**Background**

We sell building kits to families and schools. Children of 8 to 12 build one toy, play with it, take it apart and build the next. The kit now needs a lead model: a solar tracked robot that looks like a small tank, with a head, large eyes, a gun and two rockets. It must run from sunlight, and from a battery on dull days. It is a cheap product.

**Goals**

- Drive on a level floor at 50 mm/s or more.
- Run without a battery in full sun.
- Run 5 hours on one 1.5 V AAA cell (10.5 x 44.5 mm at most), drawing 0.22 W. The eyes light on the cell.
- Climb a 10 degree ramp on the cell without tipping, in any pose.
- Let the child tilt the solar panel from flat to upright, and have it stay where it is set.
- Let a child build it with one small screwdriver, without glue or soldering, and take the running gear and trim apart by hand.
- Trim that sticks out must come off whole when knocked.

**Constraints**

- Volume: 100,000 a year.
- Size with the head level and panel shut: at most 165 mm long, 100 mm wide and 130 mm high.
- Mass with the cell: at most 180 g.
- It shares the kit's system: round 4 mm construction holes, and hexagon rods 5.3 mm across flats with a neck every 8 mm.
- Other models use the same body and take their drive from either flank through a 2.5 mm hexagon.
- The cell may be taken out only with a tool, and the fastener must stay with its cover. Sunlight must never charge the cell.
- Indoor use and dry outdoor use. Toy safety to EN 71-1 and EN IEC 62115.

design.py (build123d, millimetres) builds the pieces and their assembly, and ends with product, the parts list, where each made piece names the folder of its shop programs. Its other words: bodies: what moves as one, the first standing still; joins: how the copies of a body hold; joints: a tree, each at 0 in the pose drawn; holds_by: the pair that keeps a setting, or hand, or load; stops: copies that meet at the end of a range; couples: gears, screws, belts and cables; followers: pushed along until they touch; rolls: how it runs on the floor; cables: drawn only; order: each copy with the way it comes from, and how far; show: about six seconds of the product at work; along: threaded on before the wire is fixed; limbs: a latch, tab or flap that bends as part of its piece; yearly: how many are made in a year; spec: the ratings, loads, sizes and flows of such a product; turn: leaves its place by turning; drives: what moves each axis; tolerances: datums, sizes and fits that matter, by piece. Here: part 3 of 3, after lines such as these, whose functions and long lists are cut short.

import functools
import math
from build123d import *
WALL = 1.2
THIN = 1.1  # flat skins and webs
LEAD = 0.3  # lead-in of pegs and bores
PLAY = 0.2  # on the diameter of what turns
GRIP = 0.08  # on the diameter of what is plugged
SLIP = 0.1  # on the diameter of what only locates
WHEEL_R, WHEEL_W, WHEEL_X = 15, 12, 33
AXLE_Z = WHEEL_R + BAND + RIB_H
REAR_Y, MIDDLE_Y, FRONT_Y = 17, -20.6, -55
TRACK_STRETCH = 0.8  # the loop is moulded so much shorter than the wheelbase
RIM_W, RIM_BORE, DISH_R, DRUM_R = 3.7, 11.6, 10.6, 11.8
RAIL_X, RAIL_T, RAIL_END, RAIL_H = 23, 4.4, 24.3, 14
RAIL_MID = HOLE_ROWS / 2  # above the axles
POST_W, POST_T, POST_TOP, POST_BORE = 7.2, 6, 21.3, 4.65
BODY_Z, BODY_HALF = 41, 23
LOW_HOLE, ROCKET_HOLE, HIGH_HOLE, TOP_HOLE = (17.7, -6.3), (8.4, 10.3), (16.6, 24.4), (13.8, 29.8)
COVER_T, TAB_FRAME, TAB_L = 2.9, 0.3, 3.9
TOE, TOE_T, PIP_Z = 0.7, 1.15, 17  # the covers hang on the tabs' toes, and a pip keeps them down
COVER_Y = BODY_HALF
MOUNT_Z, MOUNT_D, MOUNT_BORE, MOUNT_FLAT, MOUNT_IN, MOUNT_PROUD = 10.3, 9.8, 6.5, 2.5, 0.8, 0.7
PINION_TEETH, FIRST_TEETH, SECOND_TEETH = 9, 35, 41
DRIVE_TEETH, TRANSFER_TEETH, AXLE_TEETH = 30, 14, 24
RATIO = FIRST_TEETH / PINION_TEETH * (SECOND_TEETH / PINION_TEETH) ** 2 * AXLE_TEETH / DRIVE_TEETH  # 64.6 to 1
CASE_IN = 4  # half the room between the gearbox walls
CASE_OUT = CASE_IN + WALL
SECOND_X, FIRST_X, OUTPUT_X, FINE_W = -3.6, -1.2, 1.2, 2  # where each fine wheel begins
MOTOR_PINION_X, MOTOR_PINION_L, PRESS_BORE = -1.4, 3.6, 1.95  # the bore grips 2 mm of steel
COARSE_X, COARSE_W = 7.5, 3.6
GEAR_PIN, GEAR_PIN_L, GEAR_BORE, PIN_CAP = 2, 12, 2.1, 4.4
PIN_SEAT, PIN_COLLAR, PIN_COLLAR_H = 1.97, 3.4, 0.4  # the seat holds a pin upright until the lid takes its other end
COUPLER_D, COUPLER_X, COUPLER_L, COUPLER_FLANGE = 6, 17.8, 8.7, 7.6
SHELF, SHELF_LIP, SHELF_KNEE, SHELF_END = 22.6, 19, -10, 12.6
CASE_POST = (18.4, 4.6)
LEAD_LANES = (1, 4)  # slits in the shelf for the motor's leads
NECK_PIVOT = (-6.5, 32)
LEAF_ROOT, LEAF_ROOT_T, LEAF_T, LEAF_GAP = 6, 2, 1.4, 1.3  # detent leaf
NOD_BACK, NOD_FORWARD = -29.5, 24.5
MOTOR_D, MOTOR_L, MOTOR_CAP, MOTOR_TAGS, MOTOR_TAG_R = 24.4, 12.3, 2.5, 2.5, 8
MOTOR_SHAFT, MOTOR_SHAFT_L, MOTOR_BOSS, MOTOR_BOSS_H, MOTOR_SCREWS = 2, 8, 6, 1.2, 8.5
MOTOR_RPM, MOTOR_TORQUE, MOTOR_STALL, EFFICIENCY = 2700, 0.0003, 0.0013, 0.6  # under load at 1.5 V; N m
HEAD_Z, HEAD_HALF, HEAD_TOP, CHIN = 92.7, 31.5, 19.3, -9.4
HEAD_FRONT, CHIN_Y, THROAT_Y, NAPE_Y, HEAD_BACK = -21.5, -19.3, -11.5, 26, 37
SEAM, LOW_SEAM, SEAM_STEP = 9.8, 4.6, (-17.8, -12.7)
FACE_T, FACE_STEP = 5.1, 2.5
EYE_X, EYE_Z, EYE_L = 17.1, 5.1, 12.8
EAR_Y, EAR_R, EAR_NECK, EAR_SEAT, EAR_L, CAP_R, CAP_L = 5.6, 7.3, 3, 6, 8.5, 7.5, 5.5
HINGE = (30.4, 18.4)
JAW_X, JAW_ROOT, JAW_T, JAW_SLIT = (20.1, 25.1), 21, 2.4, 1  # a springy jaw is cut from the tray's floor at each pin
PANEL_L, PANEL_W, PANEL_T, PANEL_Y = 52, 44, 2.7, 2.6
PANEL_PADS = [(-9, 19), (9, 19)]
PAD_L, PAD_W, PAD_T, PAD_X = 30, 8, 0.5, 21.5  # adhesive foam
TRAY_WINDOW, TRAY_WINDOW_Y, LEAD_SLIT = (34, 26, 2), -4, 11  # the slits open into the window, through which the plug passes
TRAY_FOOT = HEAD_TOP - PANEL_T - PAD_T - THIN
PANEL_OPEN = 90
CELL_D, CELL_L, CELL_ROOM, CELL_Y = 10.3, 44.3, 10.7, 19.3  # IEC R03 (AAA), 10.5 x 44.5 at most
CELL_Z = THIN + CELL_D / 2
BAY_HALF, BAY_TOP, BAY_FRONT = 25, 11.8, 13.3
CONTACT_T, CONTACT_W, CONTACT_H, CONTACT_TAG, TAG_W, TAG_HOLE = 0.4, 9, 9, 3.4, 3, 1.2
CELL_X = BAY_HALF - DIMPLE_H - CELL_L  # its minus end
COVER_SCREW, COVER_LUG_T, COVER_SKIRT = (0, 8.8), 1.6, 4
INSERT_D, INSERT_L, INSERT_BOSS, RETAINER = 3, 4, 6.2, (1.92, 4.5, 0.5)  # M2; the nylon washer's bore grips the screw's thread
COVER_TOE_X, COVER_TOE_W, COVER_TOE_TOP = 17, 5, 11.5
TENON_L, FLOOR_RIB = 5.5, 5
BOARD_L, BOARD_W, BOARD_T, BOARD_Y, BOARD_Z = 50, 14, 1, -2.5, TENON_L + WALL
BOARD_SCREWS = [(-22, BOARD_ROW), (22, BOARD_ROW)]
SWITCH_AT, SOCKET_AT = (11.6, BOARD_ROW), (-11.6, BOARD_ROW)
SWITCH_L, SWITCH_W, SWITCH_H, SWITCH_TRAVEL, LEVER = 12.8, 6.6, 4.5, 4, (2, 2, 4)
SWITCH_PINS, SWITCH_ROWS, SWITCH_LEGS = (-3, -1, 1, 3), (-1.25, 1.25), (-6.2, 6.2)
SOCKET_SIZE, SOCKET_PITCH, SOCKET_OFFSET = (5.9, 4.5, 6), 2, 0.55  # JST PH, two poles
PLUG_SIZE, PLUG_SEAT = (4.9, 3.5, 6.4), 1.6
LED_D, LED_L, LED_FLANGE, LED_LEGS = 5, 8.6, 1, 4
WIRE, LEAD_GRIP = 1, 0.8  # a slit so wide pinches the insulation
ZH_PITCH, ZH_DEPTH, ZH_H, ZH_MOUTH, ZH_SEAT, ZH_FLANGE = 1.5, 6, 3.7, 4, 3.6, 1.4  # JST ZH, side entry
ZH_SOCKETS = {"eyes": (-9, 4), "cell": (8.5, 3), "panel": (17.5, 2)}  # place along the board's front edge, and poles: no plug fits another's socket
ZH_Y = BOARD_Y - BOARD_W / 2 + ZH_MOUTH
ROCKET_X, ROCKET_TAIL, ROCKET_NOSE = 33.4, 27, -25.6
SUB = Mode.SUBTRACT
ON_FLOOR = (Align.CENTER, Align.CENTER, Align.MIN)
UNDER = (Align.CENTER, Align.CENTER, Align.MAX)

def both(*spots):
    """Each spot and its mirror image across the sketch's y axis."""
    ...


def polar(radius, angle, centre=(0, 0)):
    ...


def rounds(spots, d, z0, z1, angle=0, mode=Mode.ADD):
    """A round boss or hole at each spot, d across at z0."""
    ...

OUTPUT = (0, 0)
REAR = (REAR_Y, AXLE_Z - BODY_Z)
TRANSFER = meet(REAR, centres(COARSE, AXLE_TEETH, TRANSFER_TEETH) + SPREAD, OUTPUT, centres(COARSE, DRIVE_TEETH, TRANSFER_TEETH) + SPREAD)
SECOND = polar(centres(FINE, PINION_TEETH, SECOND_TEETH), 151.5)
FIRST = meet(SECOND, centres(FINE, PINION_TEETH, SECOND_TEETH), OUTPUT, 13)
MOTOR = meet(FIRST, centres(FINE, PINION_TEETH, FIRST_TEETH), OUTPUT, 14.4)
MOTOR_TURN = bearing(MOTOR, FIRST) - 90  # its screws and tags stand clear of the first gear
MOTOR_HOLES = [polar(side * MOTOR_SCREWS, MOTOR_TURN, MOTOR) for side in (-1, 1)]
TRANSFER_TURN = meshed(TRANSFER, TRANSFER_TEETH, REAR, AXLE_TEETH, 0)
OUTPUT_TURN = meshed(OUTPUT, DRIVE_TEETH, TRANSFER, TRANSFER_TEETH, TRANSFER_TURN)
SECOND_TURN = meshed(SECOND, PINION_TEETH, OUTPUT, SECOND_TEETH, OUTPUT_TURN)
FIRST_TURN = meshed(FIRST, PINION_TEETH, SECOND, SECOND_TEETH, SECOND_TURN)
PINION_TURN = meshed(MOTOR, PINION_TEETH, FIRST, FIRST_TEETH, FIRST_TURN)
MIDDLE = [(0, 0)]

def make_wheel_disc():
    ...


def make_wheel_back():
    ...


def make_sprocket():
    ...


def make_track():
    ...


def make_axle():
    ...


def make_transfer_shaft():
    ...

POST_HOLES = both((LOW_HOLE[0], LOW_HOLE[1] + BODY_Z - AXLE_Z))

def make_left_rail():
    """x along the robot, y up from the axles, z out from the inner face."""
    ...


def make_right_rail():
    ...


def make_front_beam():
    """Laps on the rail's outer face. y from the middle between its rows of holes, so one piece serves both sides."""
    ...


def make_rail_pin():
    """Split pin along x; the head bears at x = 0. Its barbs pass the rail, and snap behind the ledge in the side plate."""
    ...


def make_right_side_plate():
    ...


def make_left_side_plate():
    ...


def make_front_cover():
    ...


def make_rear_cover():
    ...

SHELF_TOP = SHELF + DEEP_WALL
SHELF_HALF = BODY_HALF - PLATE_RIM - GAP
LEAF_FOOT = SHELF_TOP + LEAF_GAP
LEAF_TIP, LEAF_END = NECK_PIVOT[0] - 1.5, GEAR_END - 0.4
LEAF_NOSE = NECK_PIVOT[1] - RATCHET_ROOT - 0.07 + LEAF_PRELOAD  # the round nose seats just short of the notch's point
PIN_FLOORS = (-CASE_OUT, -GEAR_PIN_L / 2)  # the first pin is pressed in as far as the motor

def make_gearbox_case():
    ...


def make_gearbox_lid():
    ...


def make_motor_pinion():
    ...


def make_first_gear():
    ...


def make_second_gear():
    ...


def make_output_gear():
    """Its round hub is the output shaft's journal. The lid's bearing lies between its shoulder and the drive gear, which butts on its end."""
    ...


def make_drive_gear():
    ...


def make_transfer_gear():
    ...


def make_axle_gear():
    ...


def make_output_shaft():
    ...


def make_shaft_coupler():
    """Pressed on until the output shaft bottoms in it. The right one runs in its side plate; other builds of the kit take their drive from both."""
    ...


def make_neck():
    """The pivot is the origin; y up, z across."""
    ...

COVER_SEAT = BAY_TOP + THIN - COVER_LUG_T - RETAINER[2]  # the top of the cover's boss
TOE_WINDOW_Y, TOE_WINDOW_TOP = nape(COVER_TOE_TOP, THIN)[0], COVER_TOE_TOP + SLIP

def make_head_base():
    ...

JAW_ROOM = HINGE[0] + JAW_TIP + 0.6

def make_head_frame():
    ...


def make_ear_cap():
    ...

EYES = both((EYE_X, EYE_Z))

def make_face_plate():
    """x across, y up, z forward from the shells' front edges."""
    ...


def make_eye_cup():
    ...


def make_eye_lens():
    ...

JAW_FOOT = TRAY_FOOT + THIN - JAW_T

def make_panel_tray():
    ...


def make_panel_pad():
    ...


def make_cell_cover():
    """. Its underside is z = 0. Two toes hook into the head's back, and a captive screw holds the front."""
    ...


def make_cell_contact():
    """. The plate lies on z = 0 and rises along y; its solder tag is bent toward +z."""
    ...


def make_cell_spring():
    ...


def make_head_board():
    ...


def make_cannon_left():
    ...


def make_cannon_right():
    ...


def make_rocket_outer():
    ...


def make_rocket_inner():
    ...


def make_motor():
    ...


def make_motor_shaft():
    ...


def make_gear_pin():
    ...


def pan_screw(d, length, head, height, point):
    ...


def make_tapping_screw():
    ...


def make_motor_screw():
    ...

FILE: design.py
def make_cover_screw():
    with BuildPart() as screw:
        add(pan_screw(2, 6, 4, 1.6, 0.24))
    return screw.part


def make_retaining_washer():
    bore, outside, thick = RETAINER
    with BuildPart() as washer:
        rounds(MIDDLE, outside, 0, thick)
        rounds(MIDDLE, bore, 0, thick, mode=SUB)
    return washer.part


def make_insert():
    with BuildPart() as insert:
        rounds(MIDDLE, INSERT_D, 0, -INSERT_L)
        rounds(MIDDLE, 2, 0, -INSERT_L, mode=SUB)
    return insert.part


def make_solar_panel():
    """Silicon strips under a resin coat with rounded edges; two solder pads on the back."""
    with BuildPart() as panel:
        with BuildSketch():
            RectangleRounded(PANEL_L, PANEL_W, 1.5)
        extrude(amount=PANEL_T)
        fillet(panel.faces().sort_by(Axis.Z)[-1].edges(), 1.2)
        rounds([(x, y - PANEL_Y) for x, y in PANEL_PADS], 3.6, 0, -LEAD)
    return panel.part


def make_cell():
    with BuildPart() as cell:
        Cylinder(CELL_D / 2, CELL_L - 1.2, align=ON_FLOOR)
        chamfer(cell.edges().filter_by(GeomType.CIRCLE), 0.4)
        rounds(MIDDLE, 3.7, CELL_L - 1.2, CELL_L)
    return cell.part


def make_eye_led():
    with BuildPart() as led:
        rounds(MIDDLE, LED_D, 0, LED_L - LED_D / 2)
        with Locations((0, 0, LED_L - LED_D / 2)):
            Sphere(LED_D / 2)
        rounds(MIDDLE, LED_D + 0.8, 0, LED_FLANGE)
        with Locations((-1.25, 0), (1.25, 0)):
            Box(0.5, 0.5, LED_LEGS, align=UNDER)
    return led.part


def make_switch_body():
    with BuildPart() as body:
        Box(SWITCH_L - 0.4, SWITCH_W - 0.4, SWITCH_H, align=ON_FLOOR)
        with Locations((0, 0, SWITCH_H)):
            Box(SWITCH_L, SWITCH_W, SWITCH_H - 0.8, align=UNDER)
            Box(LEVER[0] + SWITCH_TRAVEL, LEVER[1] + PLAY, 1, align=UNDER, mode=SUB)
        with Locations(*[(x, y, 0.8) for x in SWITCH_PINS for y in SWITCH_ROWS]):
            Box(0.6, 0.4, 3.4, align=UNDER)
        with Locations(*[(x, 0, 1) for x in SWITCH_LEGS]):
            Box(0.3, 1.1, 3.6, align=UNDER)
    return body.part


def make_switch_lever():
    with BuildPart() as lever:  # at the cell's end of its travel
        with Locations((SWITCH_TRAVEL / 2, 0, SWITCH_H - 0.95)):
            Box(LEVER[0], LEVER[1], LEVER[2] + 0.95, align=ON_FLOOR)
    return lever.part


def make_motor_socket():
    with BuildPart() as socket:
        Box(*SOCKET_SIZE, align=ON_FLOOR)
        with Locations((0, 0, PLUG_SEAT)):
            Box(*PLUG_SIZE, align=ON_FLOOR, mode=SUB)
            with Locations((0, 2)):
                Box(1.2, 1, SOCKET_SIZE[2], align=ON_FLOOR, mode=SUB)  # keyway
        with Locations(*both((SOCKET_PITCH / 2, SOCKET_OFFSET))):
            Box(0.5, 0.5, 2.6, align=UNDER)
    return socket.part


def make_motor_plug():
    with BuildPart() as plug:
        Box(PLUG_SIZE[0] + GRIP / 2, PLUG_SIZE[1] + GRIP / 2, PLUG_SIZE[2], align=ON_FLOOR)
        with Locations((0, 1.9)):
            Box(1, 0.6, 4, align=ON_FLOOR)  # key
        with Locations((0, 0, PLUG_SIZE[2] - 0.8)):
            Box(SOCKET_SIZE[0], SOCKET_SIZE[1], 0.8, align=ON_FLOOR)
    return plug.part


def zh_nose(poles, grip=0):
    """The part of a JST ZH plug that enters its socket, with the key on top. The mouth looks toward -y."""
    with BuildPart(mode=Mode.PRIVATE) as nose:
        with Locations((0, ZH_SEAT / 2 - ZH_MOUTH, ZH_H / 2)):
            Box(ZH_PITCH * poles + 0.9 + grip, ZH_SEAT, 2.5 + grip)
            Box(1 - 4 * grip, ZH_SEAT, ZH_H / 2 - 4 * grip, align=ON_FLOOR)
    return nose.part


def zh_socket(name):
    poles = ZH_SOCKETS[name][1]
    with BuildPart(mode=Mode.PRIVATE) as socket:
        with Locations((0, ZH_DEPTH / 2 - ZH_MOUTH)):
            Box(ZH_PITCH * poles + 3, ZH_DEPTH, ZH_H, align=ON_FLOOR)
        add(zh_nose(poles), mode=SUB)
        with Locations((0, ZH_DEPTH - ZH_MOUTH)):
            with GridLocations(ZH_PITCH, 0, poles, 1):
                Box(0.5, 1.4, 0.4, align=ON_FLOOR)
    return socket.part


def zh_plug(name):
    poles = ZH_SOCKETS[name][1]
    with BuildPart(mode=Mode.PRIVATE) as plug:
        add(zh_nose(poles, GRIP / 2))
        with Locations((0, -ZH_MOUTH - ZH_FLANGE / 2, ZH_H / 2)):
            Box(ZH_PITCH * poles + 1.5, ZH_FLANGE, 3.4)
    return plug.part


def make_eye_socket():
    with BuildPart() as socket:
        add(zh_socket("eyes"))
    return socket.part


def make_cell_socket():
    with BuildPart() as socket:
        add(zh_socket("cell"))
    return socket.part


def make_panel_socket():
    with BuildPart() as socket:
        add(zh_socket("panel"))
    return socket.part


def make_eye_plug():
    with BuildPart() as plug:
        add(zh_plug("eyes"))
    return plug.part


def make_cell_plug():
    with BuildPart() as plug:
        add(zh_plug("cell"))
    return plug.part


def make_panel_plug():
    with BuildPart() as plug:
        add(zh_plug("panel"))
    return plug.part


# ================================================================ places
def leftward(x, y, z):
    """Piece x along the robot, y up, z toward the robot's left."""
    return Location(Plane((x, y, z), x_dir=(0, 1, 0), z_dir=(1, 0, 0)))


def rightward(x, y, z):
    return Location(Plane((x, y, z), x_dir=(0, -1, 0), z_dir=(-1, 0, 0)))


def forward(x, y, z):
    return Location(Plane((x, y, z), x_dir=(1, 0, 0), z_dir=(0, -1, 0)))


def outward(side, x, y, z):
    return leftward(x, y, z) if side > 0 else rightward(-x, y, z)


def inward(side, x, y, z):
    return rightward(x, y, z) if side > 0 else leftward(-x, y, z)


def in_body(x, spot):
    return (x, spot[0], BODY_Z + spot[1])


def on_shaft(x, spot, turn=0):
    return leftward(*in_body(x, spot)) * Rot(0, 0, turn)


def in_head(x, y, z):
    return (x, y, HEAD_Z + z)


def under_board(spot, drop=0):
    return Pos(in_head(*spot, BOARD_Z - drop)) * Rot(0, 180, 0)


def at_socket(name):
    return Pos(in_head(ZH_SOCKETS[name][0], ZH_Y, BOARD_TOP))


SIDES = (-1, 1)  # right, left
HEAD = Pos(0, 0, HEAD_Z)
BOARD_TOP = BOARD_Z + BOARD_T
FACE_Y = HEAD_FRONT - FACE_T
CANNON = Location(Plane((0, -COVER_Y - COVER_T - MOUNT_PROUD, BODY_Z + MOUNT_Z), x_dir=(0, -1, 0), z_dir=(-1, 0, 0)))

if __name__ == "__main__":
    axle, disc, back, sprocket, track = make_axle(), make_wheel_disc(), make_wheel_back(), make_sprocket(), make_track()
    beam, rail_pin, coupler, gear_pin = make_front_beam(), make_rail_pin(), make_shaft_coupler(), make_gear_pin()
    screw, motor_screw, contact, pad = make_tapping_screw(), make_motor_screw(), make_cell_contact(), make_panel_pad()
    cup, lens, led, cap = make_eye_cup(), make_eye_lens(), make_eye_led(), make_ear_cap()
    rocket_inner, rocket_outer = make_rocket_inner(), make_rocket_outer()
    rockets = [inward(s, ROCKET_X, 0, BODY_Z + ROCKET_HOLE[1]) * Rot(0, 0, 180 * (s > 0)) for s in SIDES]
    assembly = Compound(children=[
        on_shaft(0, OUTPUT) * make_gearbox_case(),  # Gearbox case-1
        on_shaft(0, OUTPUT) * make_gearbox_lid(),  # Gearbox lid-1
        on_shaft(-CASE_OUT, MOTOR, MOTOR_TURN) * make_motor(),  # Motor-1
        on_shaft(-CASE_OUT, MOTOR) * make_motor_shaft(),  # Motor shaft-1
        *[on_shaft(-CASE_IN, spot) * motor_screw for spot in MOTOR_HOLES],  # Motor screw
        on_shaft(MOTOR_PINION_X, MOTOR, PINION_TURN) * make_motor_pinion(),  # Motor pinion-1
        *[on_shaft(floor, spot) * gear_pin for spot, floor in zip((FIRST, SECOND), PIN_FLOORS)],  # Gear pin
        on_shaft(FIRST_X, FIRST, FIRST_TURN) * make_first_gear(),  # First gear-1
        on_shaft(SECOND_X, SECOND, SECOND_TURN) * make_second_gear(),  # Second gear-1
        on_shaft(0, OUTPUT, OUTPUT_TURN) * make_output_shaft(),  # Output shaft-1
        on_shaft(OUTPUT_X, OUTPUT, OUTPUT_TURN) * make_output_gear(),  # Output gear-1
        on_shaft(COARSE_X, OUTPUT, OUTPUT_TURN) * make_drive_gear(),  # Drive gear-1
        *[outward(s, COUPLER_X, 0, BODY_Z) * Rot(0, 0, s * OUTPUT_TURN) * coupler for s in SIDES],  # Shaft coupler
        *[on_shaft(CASE_OUT, spot) * screw for spot in (NECK_PIVOT, CASE_POST)],  # Screw
        inward(-1, BODY_HALF, 0, BODY_Z) * make_right_side_plate(),  # Right side plate-1
        inward(1, BODY_HALF, 0, BODY_Z) * make_left_side_plate(),  # Left side plate-1
        forward(0, -COVER_Y, BODY_Z) * make_front_cover(),  # Front cover-1
        Rot(0, 0, 180) * forward(0, -COVER_Y, BODY_Z) * make_rear_cover(),  # Rear cover-1
        outward(-1, RAIL_X, 0, AXLE_Z) * make_right_rail(),  # Right rail-1
        outward(1, RAIL_X, 0, AXLE_Z) * make_left_rail(),  # Left rail-1
        *[outward(s, RAIL_X, 0, AXLE_Z + RAIL_MID) * Rot(0, 0, 180 * (s < 0)) * beam for s in SIDES],  # Front beam
        *[Pos(s * (RAIL_X + POST_T), y, AXLE_Z + z) * Rot(0, 0, 180 * (s > 0)) * rail_pin for s in SIDES for y, z in POST_HOLES],  # Rail pin

        Pos(in_body(0, TRANSFER)) * Rot(TRANSFER_TURN, 0, 0) * make_transfer_shaft(),  # Transfer shaft-1
        on_shaft(COARSE_X, TRANSFER, TRANSFER_TURN) * make_transfer_gear(),  # Transfer gear-1
        *[Pos(0, y, AXLE_Z) * axle for y in (REAR_Y, MIDDLE_Y, FRONT_Y)],  # Axle
        on_shaft(COARSE_X, REAR) * make_axle_gear(),  # Axle gear-1
        *[inward(s, WHEEL_X + RIM_W, REAR_Y, AXLE_Z) * sprocket for s in SIDES],  # Sprocket
        *[inward(s, WHEEL_X + RIM_W, y, AXLE_Z) * back for y in (MIDDLE_Y, FRONT_Y) for s in SIDES],  # Wheel back
        *[outward(s, WHEEL_X + WHEEL_W - RIM_W, y, AXLE_Z) * disc for y in (REAR_Y, MIDDLE_Y, FRONT_Y) for s in SIDES],  # Wheel disc
        *[leftward(s * (WHEEL_X + WHEEL_W / 2), REAR_Y - TRACK_STRETCH / 2, AXLE_Z) * track for s in SIDES],  # Track
        CANNON * make_cannon_right(),  # Cannon right-1
        CANNON * make_cannon_left(),  # Cannon left-1
        *[place * rocket_inner for place in rockets],  # Rocket inner
        *[place * rocket_outer for place in rockets],  # Rocket outer
        on_shaft(0, NECK_PIVOT) * make_neck(),  # Neck-1
        HEAD * make_head_base(),  # Head base-1
        HEAD * make_head_frame(),  # Head frame-1
        *[outward(s, HEAD_HALF + EAR_NECK, EAR_Y, HEAD_Z + SEAM) * cap for s in SIDES],  # Ear cap
        forward(*in_head(0, HEAD_FRONT, 0)) * make_face_plate(),  # Face plate-1
        *[forward(*in_head(x, FACE_Y, z)) * cup for x, z in EYES],  # Eye cup
        *[forward(*in_head(x, FACE_Y, z)) * lens for x, z in EYES],  # Eye lens
        *[forward(*in_head(x, HEAD_FRONT + LED_FLANGE, z)) * led for x, z in EYES],  # Eye LED
        Pos(in_head(0, BOARD_Y, BOARD_Z)) * make_head_board(),  # Head board-1
        under_board(SWITCH_AT) * make_switch_body(),  # Switch body-1
        under_board(SWITCH_AT) * make_switch_lever(),  # Switch lever-1
        under_board(SOCKET_AT) * make_motor_socket(),  # Motor socket-1
        under_board(SOCKET_AT, PLUG_SEAT) * make_motor_plug(),  # Motor plug-1
        at_socket("eyes") * make_eye_socket(),  # Eye socket-1
        at_socket("eyes") * make_eye_plug(),  # Eye plug-1
        at_socket("cell") * make_cell_socket(),  # Cell socket-1
        at_socket("cell") * make_cell_plug(),  # Cell plug-1
        at_socket("panel") * make_panel_socket(),  # Panel socket-1
        at_socket("panel") * make_panel_plug(),  # Panel plug-1
        *[Pos(in_head(x, y, BOARD_TOP)) * screw for x, y in BOARD_SCREWS],  # Screw
        *[outward(s, BAY_HALF, CELL_Y, HEAD_Z + THIN) * contact for s in SIDES],  # Cell contact
        leftward(*in_head(-BAY_HALF, CELL_Y, CELL_Z)) * make_cell_spring(),  # Cell spring-1
        leftward(*in_head(CELL_X, CELL_Y, CELL_Z)) * make_cell(),  # Cell-1
        Pos(in_head(0, 0, BAY_TOP)) * make_cell_cover(),  # Cell cover-1
        Pos(in_head(*COVER_SCREW, COVER_SEAT)) * make_insert(),  # Insert-1
        Pos(in_head(*COVER_SCREW, COVER_SEAT)) * make_retaining_washer(),  # Retaining washer-1
        Pos(in_head(*COVER_SCREW, BAY_TOP + THIN)) * make_cover_screw(),  # Cover screw-1
        Pos(in_head(0, NECK_PIVOT[0], TENON_L + WALL)) * screw,  # Screw-5
        HEAD * make_panel_tray(),  # Panel tray-1
        *[Pos(in_head(s * PAD_X, PANEL_Y, TRAY_FOOT + THIN)) * pad for s in SIDES],  # Panel pad
        Pos(in_head(0, PANEL_Y, HEAD_TOP - PANEL_T)) * make_solar_panel(),  # Solar panel-1
    ])


# ================================================================ product
GREY, BLUE, BLACK, YELLOW = "#b9bbbd plastic", "#2fc0ea plastic", "#1c1c1f plastic", "clear #ffc400"


def moulded(name, finish, material="ABS"):
    return {name: {"folder": name.lower().replace(" ", "_"), "material": material, "finish": finish}}


def copies(name, *numbers):
    return [f"{name}-{n}" for n in numbers]


def spindle(name, spot):
    return {"name": name, "type": "hinge", "on": "body", "moves": name, "at": in_body(0, spot), "axis": [1, 0, 0]}


def geared(follows, drive, teeth_driven, teeth_driving, *between):
    return {"follows": follows, "drive": drive, "ratio": -teeth_driving / teeth_driven, "between": list(between)}


def lead(colour, *through):
    return {"d": WIRE, "finish": f"{colour} plastic", "through": list(through)}


def head_point(x, y, z, way, body="head"):
    return [body, in_head(x, y, z), way]


UP, DOWN, LEFT, RIGHT, AHEAD, BACK = [0, 0, 1], [0, 0, -1], [1, 0, 0], [-1, 0, 0], [0, -1, 0], [0, 1, 0]


def to_plug(name, pole):
    """Where a lead enters the back of a plug. Poles count from the robot's right."""
    x, poles = ZH_SOCKETS[name]
    back = ZH_Y - ZH_MOUTH - ZH_FLANGE
    return head_point(x + (pole - (poles + 1) / 2) * ZH_PITCH, back, BOARD_TOP + ZH_H / 2, BACK)


def eye_lead(colour, side, leg, pole):
    """Soldered across the LED's leg, up behind the face, and along it to the plug."""
    x, y = side * EYE_X + leg * 1.25, HEAD_FRONT + LED_FLANGE + 1.2 + (leg * side < 0) * 1.4
    way = [-side, 0, 0]
    over = [head_point(x - side * 5, y, EYE_Z + 4.5, way)] * (side > 0)
    return lead(colour, head_point(x, y, EYE_Z, UP), *over, to_plug("eyes", pole))


def cell_lead(colour, side, pole):
    """From the contact's tag forward along the head's side, and across ahead of the board."""
    x, z = side * (BAY_HALF + CONTACT_TAG - 1), THIN + CONTACT_H + 0.6
    return lead(colour, head_point(x, CELL_Y - TAG_W / 2, z, AHEAD), head_point(x, -10, z + 1, AHEAD),
                head_point(side * 21, -16.5, z + 1.5, [-side, 0, 0]), head_point(ZH_SOCKETS["cell"][0] + side * 6, -16, z + 0.5, [-side, 0, 0]), to_plug("cell", pole))


def panel_lead(colour, pad, pole):
    """From its pad through the tray's slit, then in a loose loop under the tray, which pays out as the tray is lifted."""
    x, y = pad
    turn = ZH_SOCKETS["panel"][0] - 7
    return lead(colour, head_point(x, y, HEAD_TOP - PANEL_T - 0.7, AHEAD, "panel"), head_point(x, y - 4, TRAY_FOOT + THIN / 2, [0, -1, -0.3], "panel"),
                head_point(x, y - LEAD_SLIT, TRAY_FOOT - 1, [0, -1, -0.3], "panel"), head_point(x / 3 - 9, -6, TRAY_FOOT - 1.6, AHEAD),
                head_point(0, x / 12 - 18.5, TRAY_FOOT - 1.3, LEFT), head_point(turn, x / 12 - 18.5, TRAY_FOOT - 1.6, LEFT), to_plug("panel", pole))


def motor_lead(colour, pin, tag, lane):
    """Down beside the neck in a slack bow, through a slit in the shelf with a knot under it, and on to the motor's tag."""
    x, slit = SOCKET_AT[0] + pin * SOCKET_PITCH / 2, 1.6 - SHELF_HALF
    end = polar(tag * MOTOR_TAG_R, MOTOR_TURN, MOTOR)
    return lead(colour, head_point(x, SOCKET_AT[1], BOARD_Z - PLUG_SEAT - PLUG_SIZE[2], DOWN), ["body", in_body(x + 3, (lane - 11, SHELF_TOP + 13)), DOWN],
                ["body", in_body(slit, (lane, SHELF_TOP + 1)), DOWN], ["body", in_body(slit - 1.5, (lane, SHELF - 4)), DOWN], ["body", in_body(-MOTOR_L - CASE_OUT - MOTOR_TAGS + 0.3, end), DOWN])


MOTOR_NAME = "brushed DC solar motor 300, 1.5 V, 3500 rpm, 0.4 A stalled"
SWITCH_NAME = "slide switch DP3T SS23D07, 3 positions, 0.5 A 50 V"


def zh_pair(piece, name):
    poles = ZH_SOCKETS[name][1]
    nylon = {"material": "PA6", "finish": "white plastic"}
    return {f"{piece} socket": {"bought": f"board socket JST S{poles}B-ZR-SM4A-TF, {poles} poles, 1 A", **nylon, "grams": round(0.05 * (poles + 1), 2)},
            f"{piece} plug": {"bought": f"cable plug JST ZHR-{poles}, {poles} poles, 1 A", **nylon, "grams": round(0.03 * poles, 2)}}


PLUGGED = ("Eye", "Cell", "Panel")
JAWS, JAW_BOX = {"right jaw": -sum(JAW_X) / 2, "left jaw": sum(JAW_X) / 2}, (JAW_X[1] - JAW_X[0] + JAW_SLIT) / 2

product = {
    "name": "Solar tracked robot toy",
    "yearly": 100000,
    "pieces": {
        **moulded("Gearbox case", GREY), **moulded("Gearbox lid", GREY),
        **moulded("Motor pinion", "white plastic", "acetal (POM)"), **moulded("First gear", "white plastic", "PA6"),
        **moulded("Second gear", "white plastic", "acetal (POM)"), **moulded("Output gear", "white plastic", "PA6"),
        **moulded("Drive gear", "white plastic", "PA6"), **moulded("Transfer gear", GREY, "acetal (POM)"),
        **moulded("Axle gear", GREY, "PA6"),
        "Output shaft": {"folder": "output_shaft", "material": "free-cutting steel 11SMnPb30", "finish": "nickel"},
        **moulded("Shaft coupler", GREY, "acetal (POM)"), **moulded("Right side plate", GREY), **moulded("Left side plate", GREY),
        **moulded("Front cover", YELLOW), **moulded("Rear cover", YELLOW),
        **moulded("Right rail", GREY), **moulded("Left rail", GREY), **moulded("Front beam", GREY), **moulded("Rail pin", GREY),
        **moulded("Transfer shaft", BLUE), **moulded("Axle", BLUE),
        **moulded("Sprocket", BLUE), **moulded("Wheel back", BLUE), **moulded("Wheel disc", BLUE), **moulded("Track", BLACK, "TPE"),
        **moulded("Cannon right", BLUE), **moulded("Cannon left", BLUE), **moulded("Rocket inner", BLUE), **moulded("Rocket outer", BLUE),
        **moulded("Neck", GREY), **moulded("Head base", "#cfd0d2 plastic"), **moulded("Head frame", BLACK), **moulded("Ear cap", "#dcdcde plastic"),
        **moulded("Face plate", "#2a2b31 plastic"), **moulded("Eye cup", "clear #ff8c00"), **moulded("Eye lens", "translucent #ff2a1a"),
        **moulded("Cell cover", BLACK), **moulded("Panel tray", BLACK),
        "Panel pad": {"folder": "panel_pad", "material": "foam", "finish": "white foam"},
        "Cell contact": {"folder": "cell_contact", "material": "brass C260", "finish": "nickel"},
        "Cell spring": {"folder": "cell_spring", "material": "spring steel", "finish": "nickel"},
        "Head board": {"folder": "head_board", "material": "FR4", "finish": "green"},
        "Motor": {"bought": MOTOR_NAME, "material": "steel", "finish": "zinc steel", "grams": 21.6,
                  "threads": [{"male": False, "d": 2, "pitch": 0.4, "from": [x, 0, 0], "to": [x, 0, -3]} for x in (-MOTOR_SCREWS, MOTOR_SCREWS)]},
        "Motor shaft": {"bought": MOTOR_NAME, "material": "steel", "finish": "steel", "grams": 0.24},
        "Motor screw": {"bought": "ISO7045 M2x4"},  # with a nylon locking patch: liquid thread lock would crack the case
        "Screw": {"bought": "TAPPING 2.2x6.5"},
        "Cover screw": {"bought": "ISO7045 M2x6"},
        "Retaining washer": {"bought": "nylon retaining washer for an M2 screw, 4.5 x 0.5", "material": "PA6", "finish": "white plastic", "grams": 0.01},
        "Insert": {"bought": "INSERT M2x4"},
        "Gear pin": {"bought": "ISO2338 2x12"},
        "Solar panel": {"bought": "solar panel 2 V 0.3 W, 52 x 44 x 2.7, epoxy, two solder pads", "material": "fibreglass and epoxy", "finish": "#141416 plastic", "grams": 9},
        "Cell": {"bought": "CELL AAA", "grams": 11},
        "Eye LED": {"bought": "LED 5", "finish": "red"},
        "Switch body": {"bought": SWITCH_NAME, "material": "steel", "finish": "zinc steel", "grams": 0.75},
        "Switch lever": {"bought": SWITCH_NAME, "material": "pom", "finish": "black plastic", "grams": 0.05},
        "Motor socket": {"bought": "board socket JST B2B-PH-K, 2 poles, 2 A", "material": "PA6", "finish": "white plastic", "grams": 0.15},
        "Motor plug": {"bought": "cable plug JST PHR-2, 2 poles, 2 A", "material": "PA6", "finish": "white plastic", "grams": 0.12},
        **zh_pair("Eye", "eyes"), **zh_pair("Cell", "cell"), **zh_pair("Panel", "panel"),
    },
    "bodies": {
        "body": ["Gearbox case-1"],
        "motor": ["Motor shaft-1", "Motor pinion-1"],
        "first gear": ["First gear-1"],
        "second gear": ["Second gear-1"],
        "output shaft": ["Output shaft-1", "Output gear-1", "Drive gear-1", *copies("Shaft coupler", 1, 2)],
        "transfer shaft": ["Transfer shaft-1", "Transfer gear-1"],
        "rear axle": ["Axle-1", "Axle gear-1", *copies("Sprocket", 1, 2), *copies("Wheel disc", 1, 2)],
        "middle axle": ["Axle-2", *copies("Wheel back", 1, 2), *copies("Wheel disc", 3, 4)],
        "front axle": ["Axle-3", *copies("Wheel back", 3, 4), *copies("Wheel disc", 5, 6)],
        "head": ["Neck-1", "Head base-1", "Head frame-1", "Face plate-1", "Head board-1", "Switch body-1", "Motor socket-1", "Motor plug-1", "Cell spring-1", "Cell-1", "Cell cover-1",
                 "Cover screw-1", "Retaining washer-1", "Insert-1", *[f"{name} {half}-1" for name in PLUGGED for half in ("socket", "plug")],
                 *copies("Screw", 3, 4, 5), *[c for name in ("Ear cap", "Eye cup", "Eye lens", "Eye LED", "Cell contact") for c in copies(name, 1, 2)]],
        "switch": ["Switch lever-1"],
        "panel": ["Panel tray-1", "Solar panel-1", *copies("Panel pad", 1, 2)],
    },
    # The gearbox is shut in between the side plates, each rail between a plate and two pins' heads, each wheel's back between its disc and the axle's shoulder.
    "joins": [
        ["Motor pinion-1", "Motor shaft-1", "press"], *[[pin, "Gearbox case-1", "press"] for pin in copies("Gear pin", 1, 2)],
        ["Insert-1", "Head base-1", "press"], ["Retaining washer-1", "Cover screw-1", "press"],
        *[[piece, "Output shaft-1", "press"] for piece in ("Output gear-1", "Drive gear-1", *copies("Shaft coupler", 1, 2))],
        # The covers hang on rigid toes, and only the pip that keeps them down snaps
        *[[f"{end} cover-1", f"{side} side plate-1", "snap"] for end in ("Front", "Rear") for side in ("Right", "Left")],
        *[[pin, f"{side} side plate-1", "snap"] for side, numbers in (("Right", (1, 2)), ("Left", (3, 4))) for pin in copies("Rail pin", *numbers)],
        ["Transfer gear-1", "Transfer shaft-1", "snap"], ["Axle gear-1", "Axle-1", "snap"],
        *[[f"Wheel disc-{k + 1}", f"Axle-{k // 2 + 1}", "snap"] for k in range(6)],
        ["Face plate-1", "Head base-1", "snap"], ["Cannon left-1", "Front cover-1", "press"],
        # These push fits also click in behind a barb or bead of 0.2 at most, and each ear cap grips the base's half of the spigot too
        ["Front beam-1", "Right rail-1", "press"], ["Front beam-2", "Left rail-1", "press"],
        ["Rocket inner-1", "Right side plate-1", "press"], ["Rocket inner-2", "Left side plate-1", "press"],
        *[[cap, "Head frame-1", "press"] for cap in copies("Ear cap", 1, 2)],
        *[[piece, "Face plate-1", "press"] for name in ("Eye cup", "Eye lens") for piece in copies(name, 1, 2)],
        *[[f"{name} plug-1", f"{name} socket-1", "press"] for name in ("Motor", *PLUGGED)],
        # The factory cements and solders these; the builder needs no glue.
        ["Cannon right-1", "Cannon left-1", "glue"], *[[f"Rocket inner-{n}", f"Rocket outer-{n}", "glue"] for n in (1, 2)],
        *[[led, "Face plate-1", "glue"] for led in copies("Eye LED", 1, 2)],
        *[[pad, other, "glue"] for pad in copies("Panel pad", 1, 2) for other in ("Panel tray-1", "Solar panel-1")],
        ["Switch body-1", "Head board-1", "solder"], *[[f"{name} socket-1", "Head board-1", "solder"] for name in ("Motor", *PLUGGED)], ["Cell spring-1", "Cell contact-1", "solder"],
    ],
    "joints": [
        spindle("rear axle", REAR),
        spindle("middle axle", (MIDDLE_Y, REAR[1])),
        spindle("front axle", (FRONT_Y, REAR[1])),
        spindle("transfer shaft", TRANSFER),
        spindle("output shaft", OUTPUT),
        spindle("second gear", SECOND),
        spindle("first gear", FIRST),
        spindle("motor", MOTOR),
        {"name": "neck", "type": "hinge", "on": "body", "moves": "head", "at": in_body(0, NECK_PIVOT), "axis": [1, 0, 0], "range": [NOD_BACK, NOD_FORWARD],
         "holds_by": ["neck detent", "Neck-1"]},  # the case's leaf presses into the ratchet's notches with 4 N: level, and at each end
        {"name": "panel", "type": "hinge", "on": "head", "moves": "panel", "at": in_head(0, *HINGE), "axis": [-1, 0, 0], "range": [0, PANEL_OPEN],
         "holds_by": ["Panel tray-1", "Head frame-1"]},  # by the jaws' friction; within 30 degrees of shut the pins' flats draw it down
        {"name": "switch", "type": "slide", "on": "head", "moves": "switch", "at": in_head(*SWITCH_AT, BOARD_Z - SWITCH_H), "axis": [1, 0, 0], "range": [0, SWITCH_TRAVEL]},
    ],
    "stops": [
        {"joint": "neck", "at": NOD_BACK, "between": ["Head base-1", "Rear cover-1"]},
        {"joint": "neck", "at": NOD_FORWARD, "between": ["Face plate-1", "Front cover-1"]},
        {"joint": "panel", "at": 0, "between": ["Panel tray-1", "Head base-1"]},
        {"joint": "panel", "at": PANEL_OPEN, "between": ["Panel tray-1", "Head frame-1"]},  # 2 to 3 N at the tray's edge unclip it here, unharmed
    ],
    "limbs": [{"name": "neck detent", "of": "Gearbox case-1", "box": [[LEAF_TIP - 0.5, LEAF_FOOT - 0.5, -CASE_IN - 0.5], [LEAF_ROOT - 0.5, LEAF_NOSE + 0.4, CASE_IN]],
               "at": in_body(0, (LEAF_ROOT - 0.5, LEAF_FOOT + LEAF_T / 2)), "axis": [1, 0, 0], "range": [0, 4.8]},
              *[{"name": name, "of": "Panel tray-1", "box": [[middle - JAW_BOX, JAW_ROOT + JAW_SLIT, JAW_FOOT - 1], [middle + JAW_BOX, JAW_ROOM, HEAD_TOP + 1]],
                 "at": in_head(middle, JAW_ROOT + JAW_SLIT, JAW_FOOT + JAW_T / 2), "axis": [-1, 0, 0], "range": [0, 6]} for name, middle in JAWS.items()]],
    "followers": [{"joint": "neck detent", "between": ["neck detent", "Neck-1"], "toward": -1},
                  *[{"joint": name, "between": [name, "Head frame-1"], "toward": -1} for name in JAWS]],
    "couples": [
        geared("transfer shaft", "rear axle", TRANSFER_TEETH, AXLE_TEETH, "Transfer gear-1", "Axle gear-1"),
        geared("output shaft", "transfer shaft", DRIVE_TEETH, TRANSFER_TEETH, "Drive gear-1", "Transfer gear-1"),
        geared("second gear", "output shaft", PINION_TEETH, SECOND_TEETH, "Second gear-1", "Output gear-1"),
        geared("first gear", "second gear", PINION_TEETH, SECOND_TEETH, "First gear-1", "Second gear-1"),
        geared("motor", "first gear", PINION_TEETH, FIRST_TEETH, "Motor pinion-1", "First gear-1"),
        {"follows": "front axle", "drive": "rear axle", "between": ["Wheel back-3", "Sprocket-1"], "belt": "Track-1"},
        # The middle wheels idle on the lower run, and turn only while the robot stands on them
        {"follows": "middle axle", "drive": "rear axle", "ratio": 1, "between": ["Wheel back-2", "Sprocket-2"], "belt": "Track-2"},
    ],
    "rolls": {"along": AHEAD, "wheels": [["rear axle", "Wheel disc-1"]], "driven_by": "rear axle"},
    "drives": [{"joint": "rear axle", "by": ["Motor-1", "Motor shaft-1"], "rated": round(MOTOR_TORQUE * RATIO * EFFICIENCY, 4),
                "peak": round(MOTOR_STALL * RATIO * EFFICIENCY, 3), "speed": round(6 * MOTOR_RPM / RATIO)}],
    # Supply: the panel (2 V, 0.15 A in full sun) or one AAA cell (1.5 V, 0.4 A at most), each by two leads and a keyed plug to the head board.
    # One pole of the slide switch gives the motor the cell, nothing or the panel, so the panel never charges the cell.
    # A 0.5 A resettable fuse lies in the cell's plus line; a cell put in backward does not reach its contact.
    # Motor (0.04 A free, some 0.07 A on a level floor, 0.12 A at its rating, 0.4 A stalled): by a keyed plug and two leads beside the neck.
    # The drive's peak is the cell's; on the panel the axle stalls at 0.016 N m, and the tank runs from half of full sun.
    # Eyes: two red LEDs at 6 mA from the board's 3.3 V step-up converter, by four leads and a keyed plug. The switch's other pole
    # wakes the converter on the cell only; on the panel it sleeps, and the current goes to the motor. There are no sensors or brakes.
    "cables": [
        panel_lead("black", PANEL_PADS[0], 2), panel_lead("red", PANEL_PADS[1], 1),
        cell_lead("black", -1, 3), cell_lead("red", 1, 1),
        eye_lead("black", -1, 1, 1), eye_lead("red", -1, -1, 2), eye_lead("red", 1, 1, 3), eye_lead("black", 1, -1, 4),
        motor_lead("red", 1, 1, LEAD_LANES[1]), motor_lead("black", -1, -1, LEAD_LANES[0]),
    ],
    "order": [
        {"put": ["Gearbox case-1"]},
        {"group": "motor", "steps": [{"put": ["Motor-1", "Motor shaft-1"]}, {"put": ["Motor pinion-1"], "from": LEFT, "travel": 10}]},
        {"put": ["@motor"], "from": RIGHT, "travel": 30},
        {"put": copies("Motor screw", 1, 2), "from": LEFT, "travel": 20},
        {"put": copies("Gear pin", 1, 2), "from": LEFT, "travel": 20},
        {"put": ["Second gear-1"], "from": LEFT, "travel": 20},
        {"put": ["First gear-1"], "from": LEFT, "travel": 20},
        {"put": ["Neck-1"], "from": LEFT, "travel": 20},
        {"group": "output", "steps": [  # each is pressed home against the one before
            {"put": ["Output shaft-1"]},
            {"put": ["Shaft coupler-2"], "from": LEFT, "travel": 15},
            {"put": ["Drive gear-1"], "from": RIGHT, "travel": 45},
            {"put": ["Gearbox lid-1"], "from": RIGHT, "travel": 45},
            {"put": ["Output gear-1"], "from": RIGHT, "travel": 35},
        ]},
        {"put": ["@output"], "from": LEFT, "travel": 45},
        {"put": copies("Screw", 1, 2), "from": LEFT, "travel": 30},
        {"put": ["Shaft coupler-1"], "from": RIGHT, "travel": 15},
        {"put": ["Right side plate-1"], "from": RIGHT, "travel": 20},
        {"put": ["Left side plate-1"], "from": LEFT, "travel": 35},
        {"put": ["Front cover-1"], "path": [[0, 0, TOE + SLIP / 2], [0, -15, 0]]},
        {"put": ["Rear cover-1"], "path": [[0, 0, TOE + SLIP / 2], [0, 15, 0]]},
        {"group": "chassis", "steps": [
            {"put": ["Right rail-1"]},
            {"put": ["Front beam-1"], "from": RIGHT, "travel": 15},
            {"group": "transfer", "steps": [{"put": ["Transfer shaft-1"]}, {"put": ["Transfer gear-1"], "from": RIGHT, "travel": 55}]},
            {"put": ["@transfer"], "from": LEFT, "travel": 20},
            {"group": "driven axle", "steps": [{"put": ["Axle-1"]}, {"put": ["Axle gear-1"], "from": RIGHT, "travel": 70}]},
            {"put": ["@driven axle"], "from": LEFT, "travel": 75},
            {"put": copies("Axle", 2, 3), "from": LEFT, "travel": 25},
            {"put": ["Left rail-1"], "from": LEFT, "travel": 25},
            {"put": ["Front beam-2"], "from": LEFT, "travel": 25},
        ]},
        {"put": ["@chassis"], "from": DOWN, "travel": 25},
        {"put": copies("Rail pin", 1, 2), "from": RIGHT, "travel": 15},
        {"put": copies("Rail pin", 3, 4), "from": LEFT, "travel": 15},
        {"put": ["Sprocket-1", *copies("Wheel back", 1, 3)], "from": RIGHT, "travel": 15},
        {"put": ["Sprocket-2", *copies("Wheel back", 2, 4)], "from": LEFT, "travel": 15},
        {"put": ["Track-1"], "from": RIGHT, "travel": 20},
        {"put": ["Track-2"], "from": LEFT, "travel": 20},
        {"put": copies("Wheel disc", 1, 3, 5), "from": RIGHT, "travel": 15},
        {"put": copies("Wheel disc", 2, 4, 6), "from": LEFT, "travel": 15},
        {"group": "head", "steps": [
            {"put": ["Head base-1"]},
            {"put": ["Insert-1"], "from": UP, "travel": 15},
            {"group": "minus contact", "steps": [{"put": ["Cell contact-1"]}, {"put": ["Cell spring-1"], "from": LEFT, "travel": 10}]},
            {"put": ["@minus contact"], "from": UP, "travel": 20},
            {"put": ["Cell contact-2"], "from": UP, "travel": 20},
            {"group": "board", "steps": [{"put": ["Head board-1"]}, {"put": ["Switch body-1", "Switch lever-1"], "from": DOWN, "travel": 10},
                                         {"put": ["Motor socket-1"], "from": DOWN, "travel": 10}, {"put": [f"{name} socket-1" for name in PLUGGED], "from": UP, "travel": 10}]},
            {"put": ["@board"], "from": UP, "travel": 25},
            {"put": copies("Screw", 3, 4), "from": UP, "travel": 20},
            {"put": ["Cell plug-1"], "path": [[0, -4, 0], [0, 0, 15]]},
            {"put": ["Cell-1"], "from": UP, "travel": 20},
            {"put": ["Retaining washer-1"], "from": UP, "travel": 15},
            {"put": ["Cell cover-1"], "turn": {"at": in_head(0, TOE_WINDOW_Y, COVER_TOE_TOP), "axis": RIGHT, "angle": 20}, "path": [[0, -2.5, 0.9], [0, 0, 15]]},
            {"put": ["Cover screw-1"], "from": UP, "travel": 15},  # driven through the washer, which from then on keeps it on the cover
            {"put": ["Head frame-1"], "from": UP, "travel": 20},
            {"put": ["Ear cap-1"], "from": RIGHT, "travel": 10},
            {"put": ["Ear cap-2"], "from": LEFT, "travel": 10},
            {"group": "face", "steps": [{"put": ["Face plate-1"]}, {"put": copies("Eye LED", 1, 2), "from": BACK, "travel": 15},
                                        {"put": copies("Eye lens", 1, 2), "from": AHEAD, "travel": 15}, {"put": copies("Eye cup", 1, 2), "from": AHEAD, "travel": 15}]},
            {"put": ["@face"], "from": AHEAD, "travel": 15},
            {"put": ["Eye plug-1"], "path": [[0, -4, 0], [0, 0, 15]]},
        ]},
        {"put": ["@head"], "from": UP, "travel": 25},
        {"put": ["Screw-5"], "from": UP, "travel": 25},
        {"put": ["Motor plug-1"], "from": DOWN, "travel": 8},
        {"group": "panel", "steps": [{"put": ["Panel tray-1"]}, {"put": copies("Panel pad", 1, 2), "from": UP, "travel": 10}, {"put": ["Solar panel-1"], "from": UP, "travel": 10}]},
        {"put": ["Panel plug-1"], "path": [[0, -4, 0], [0, 0, 15]]},
        {"put": ["@panel"], "turn": {"at": in_head(0, *HINGE), "axis": RIGHT, "angle": PANEL_OPEN}, "path": [[0, 0.45, 0.8], [0, 0, 15]]},
        {"group": "cannon", "steps": [{"put": ["Cannon left-1"]}, {"put": ["Cannon right-1"], "from": RIGHT, "travel": 10}]},
        {"put": ["@cannon"], "from": AHEAD, "travel": 30},
        *[step for n, way in ((1, RIGHT), (2, LEFT)) for step in (
            {"group": f"rocket {n}", "steps": [{"put": [f"Rocket inner-{n}"]}, {"put": [f"Rocket outer-{n}"], "from": way, "travel": 10}]},
            {"put": [f"@rocket {n}"], "from": way, "travel": 25})],
    ],
    "show": [
        {"light": True, "seconds": 0.5},
        {"move": {"neck": NOD_BACK, "panel": 60}, "seconds": 1.2},
        {"move": {"rear axle": 720}, "seconds": 2.8, "steady": True},
        {"move": {"neck": NOD_FORWARD, "panel": 0}, "seconds": 1.2},
        {"move": {"neck": 0}, "seconds": 0.5},
    ],
    # The core pins for the gear pins' holes are set in after the first shots, as in any gearbox mould.
    "tolerances": {name: {"features": [{"at": [*spot, z], "d": d, "position": 0.1} for spot in (FIRST, SECOND)]}
                   for name, d, z in (("Gearbox case", PIN_SEAT, -CASE_IN - 0.6), ("Gearbox lid", GEAR_PIN + SLIP / 2, CASE_OUT))},
    "spec": {"grams": 141, "volts": 1.5, "watts": 0.22, "run_hours": 5},
}
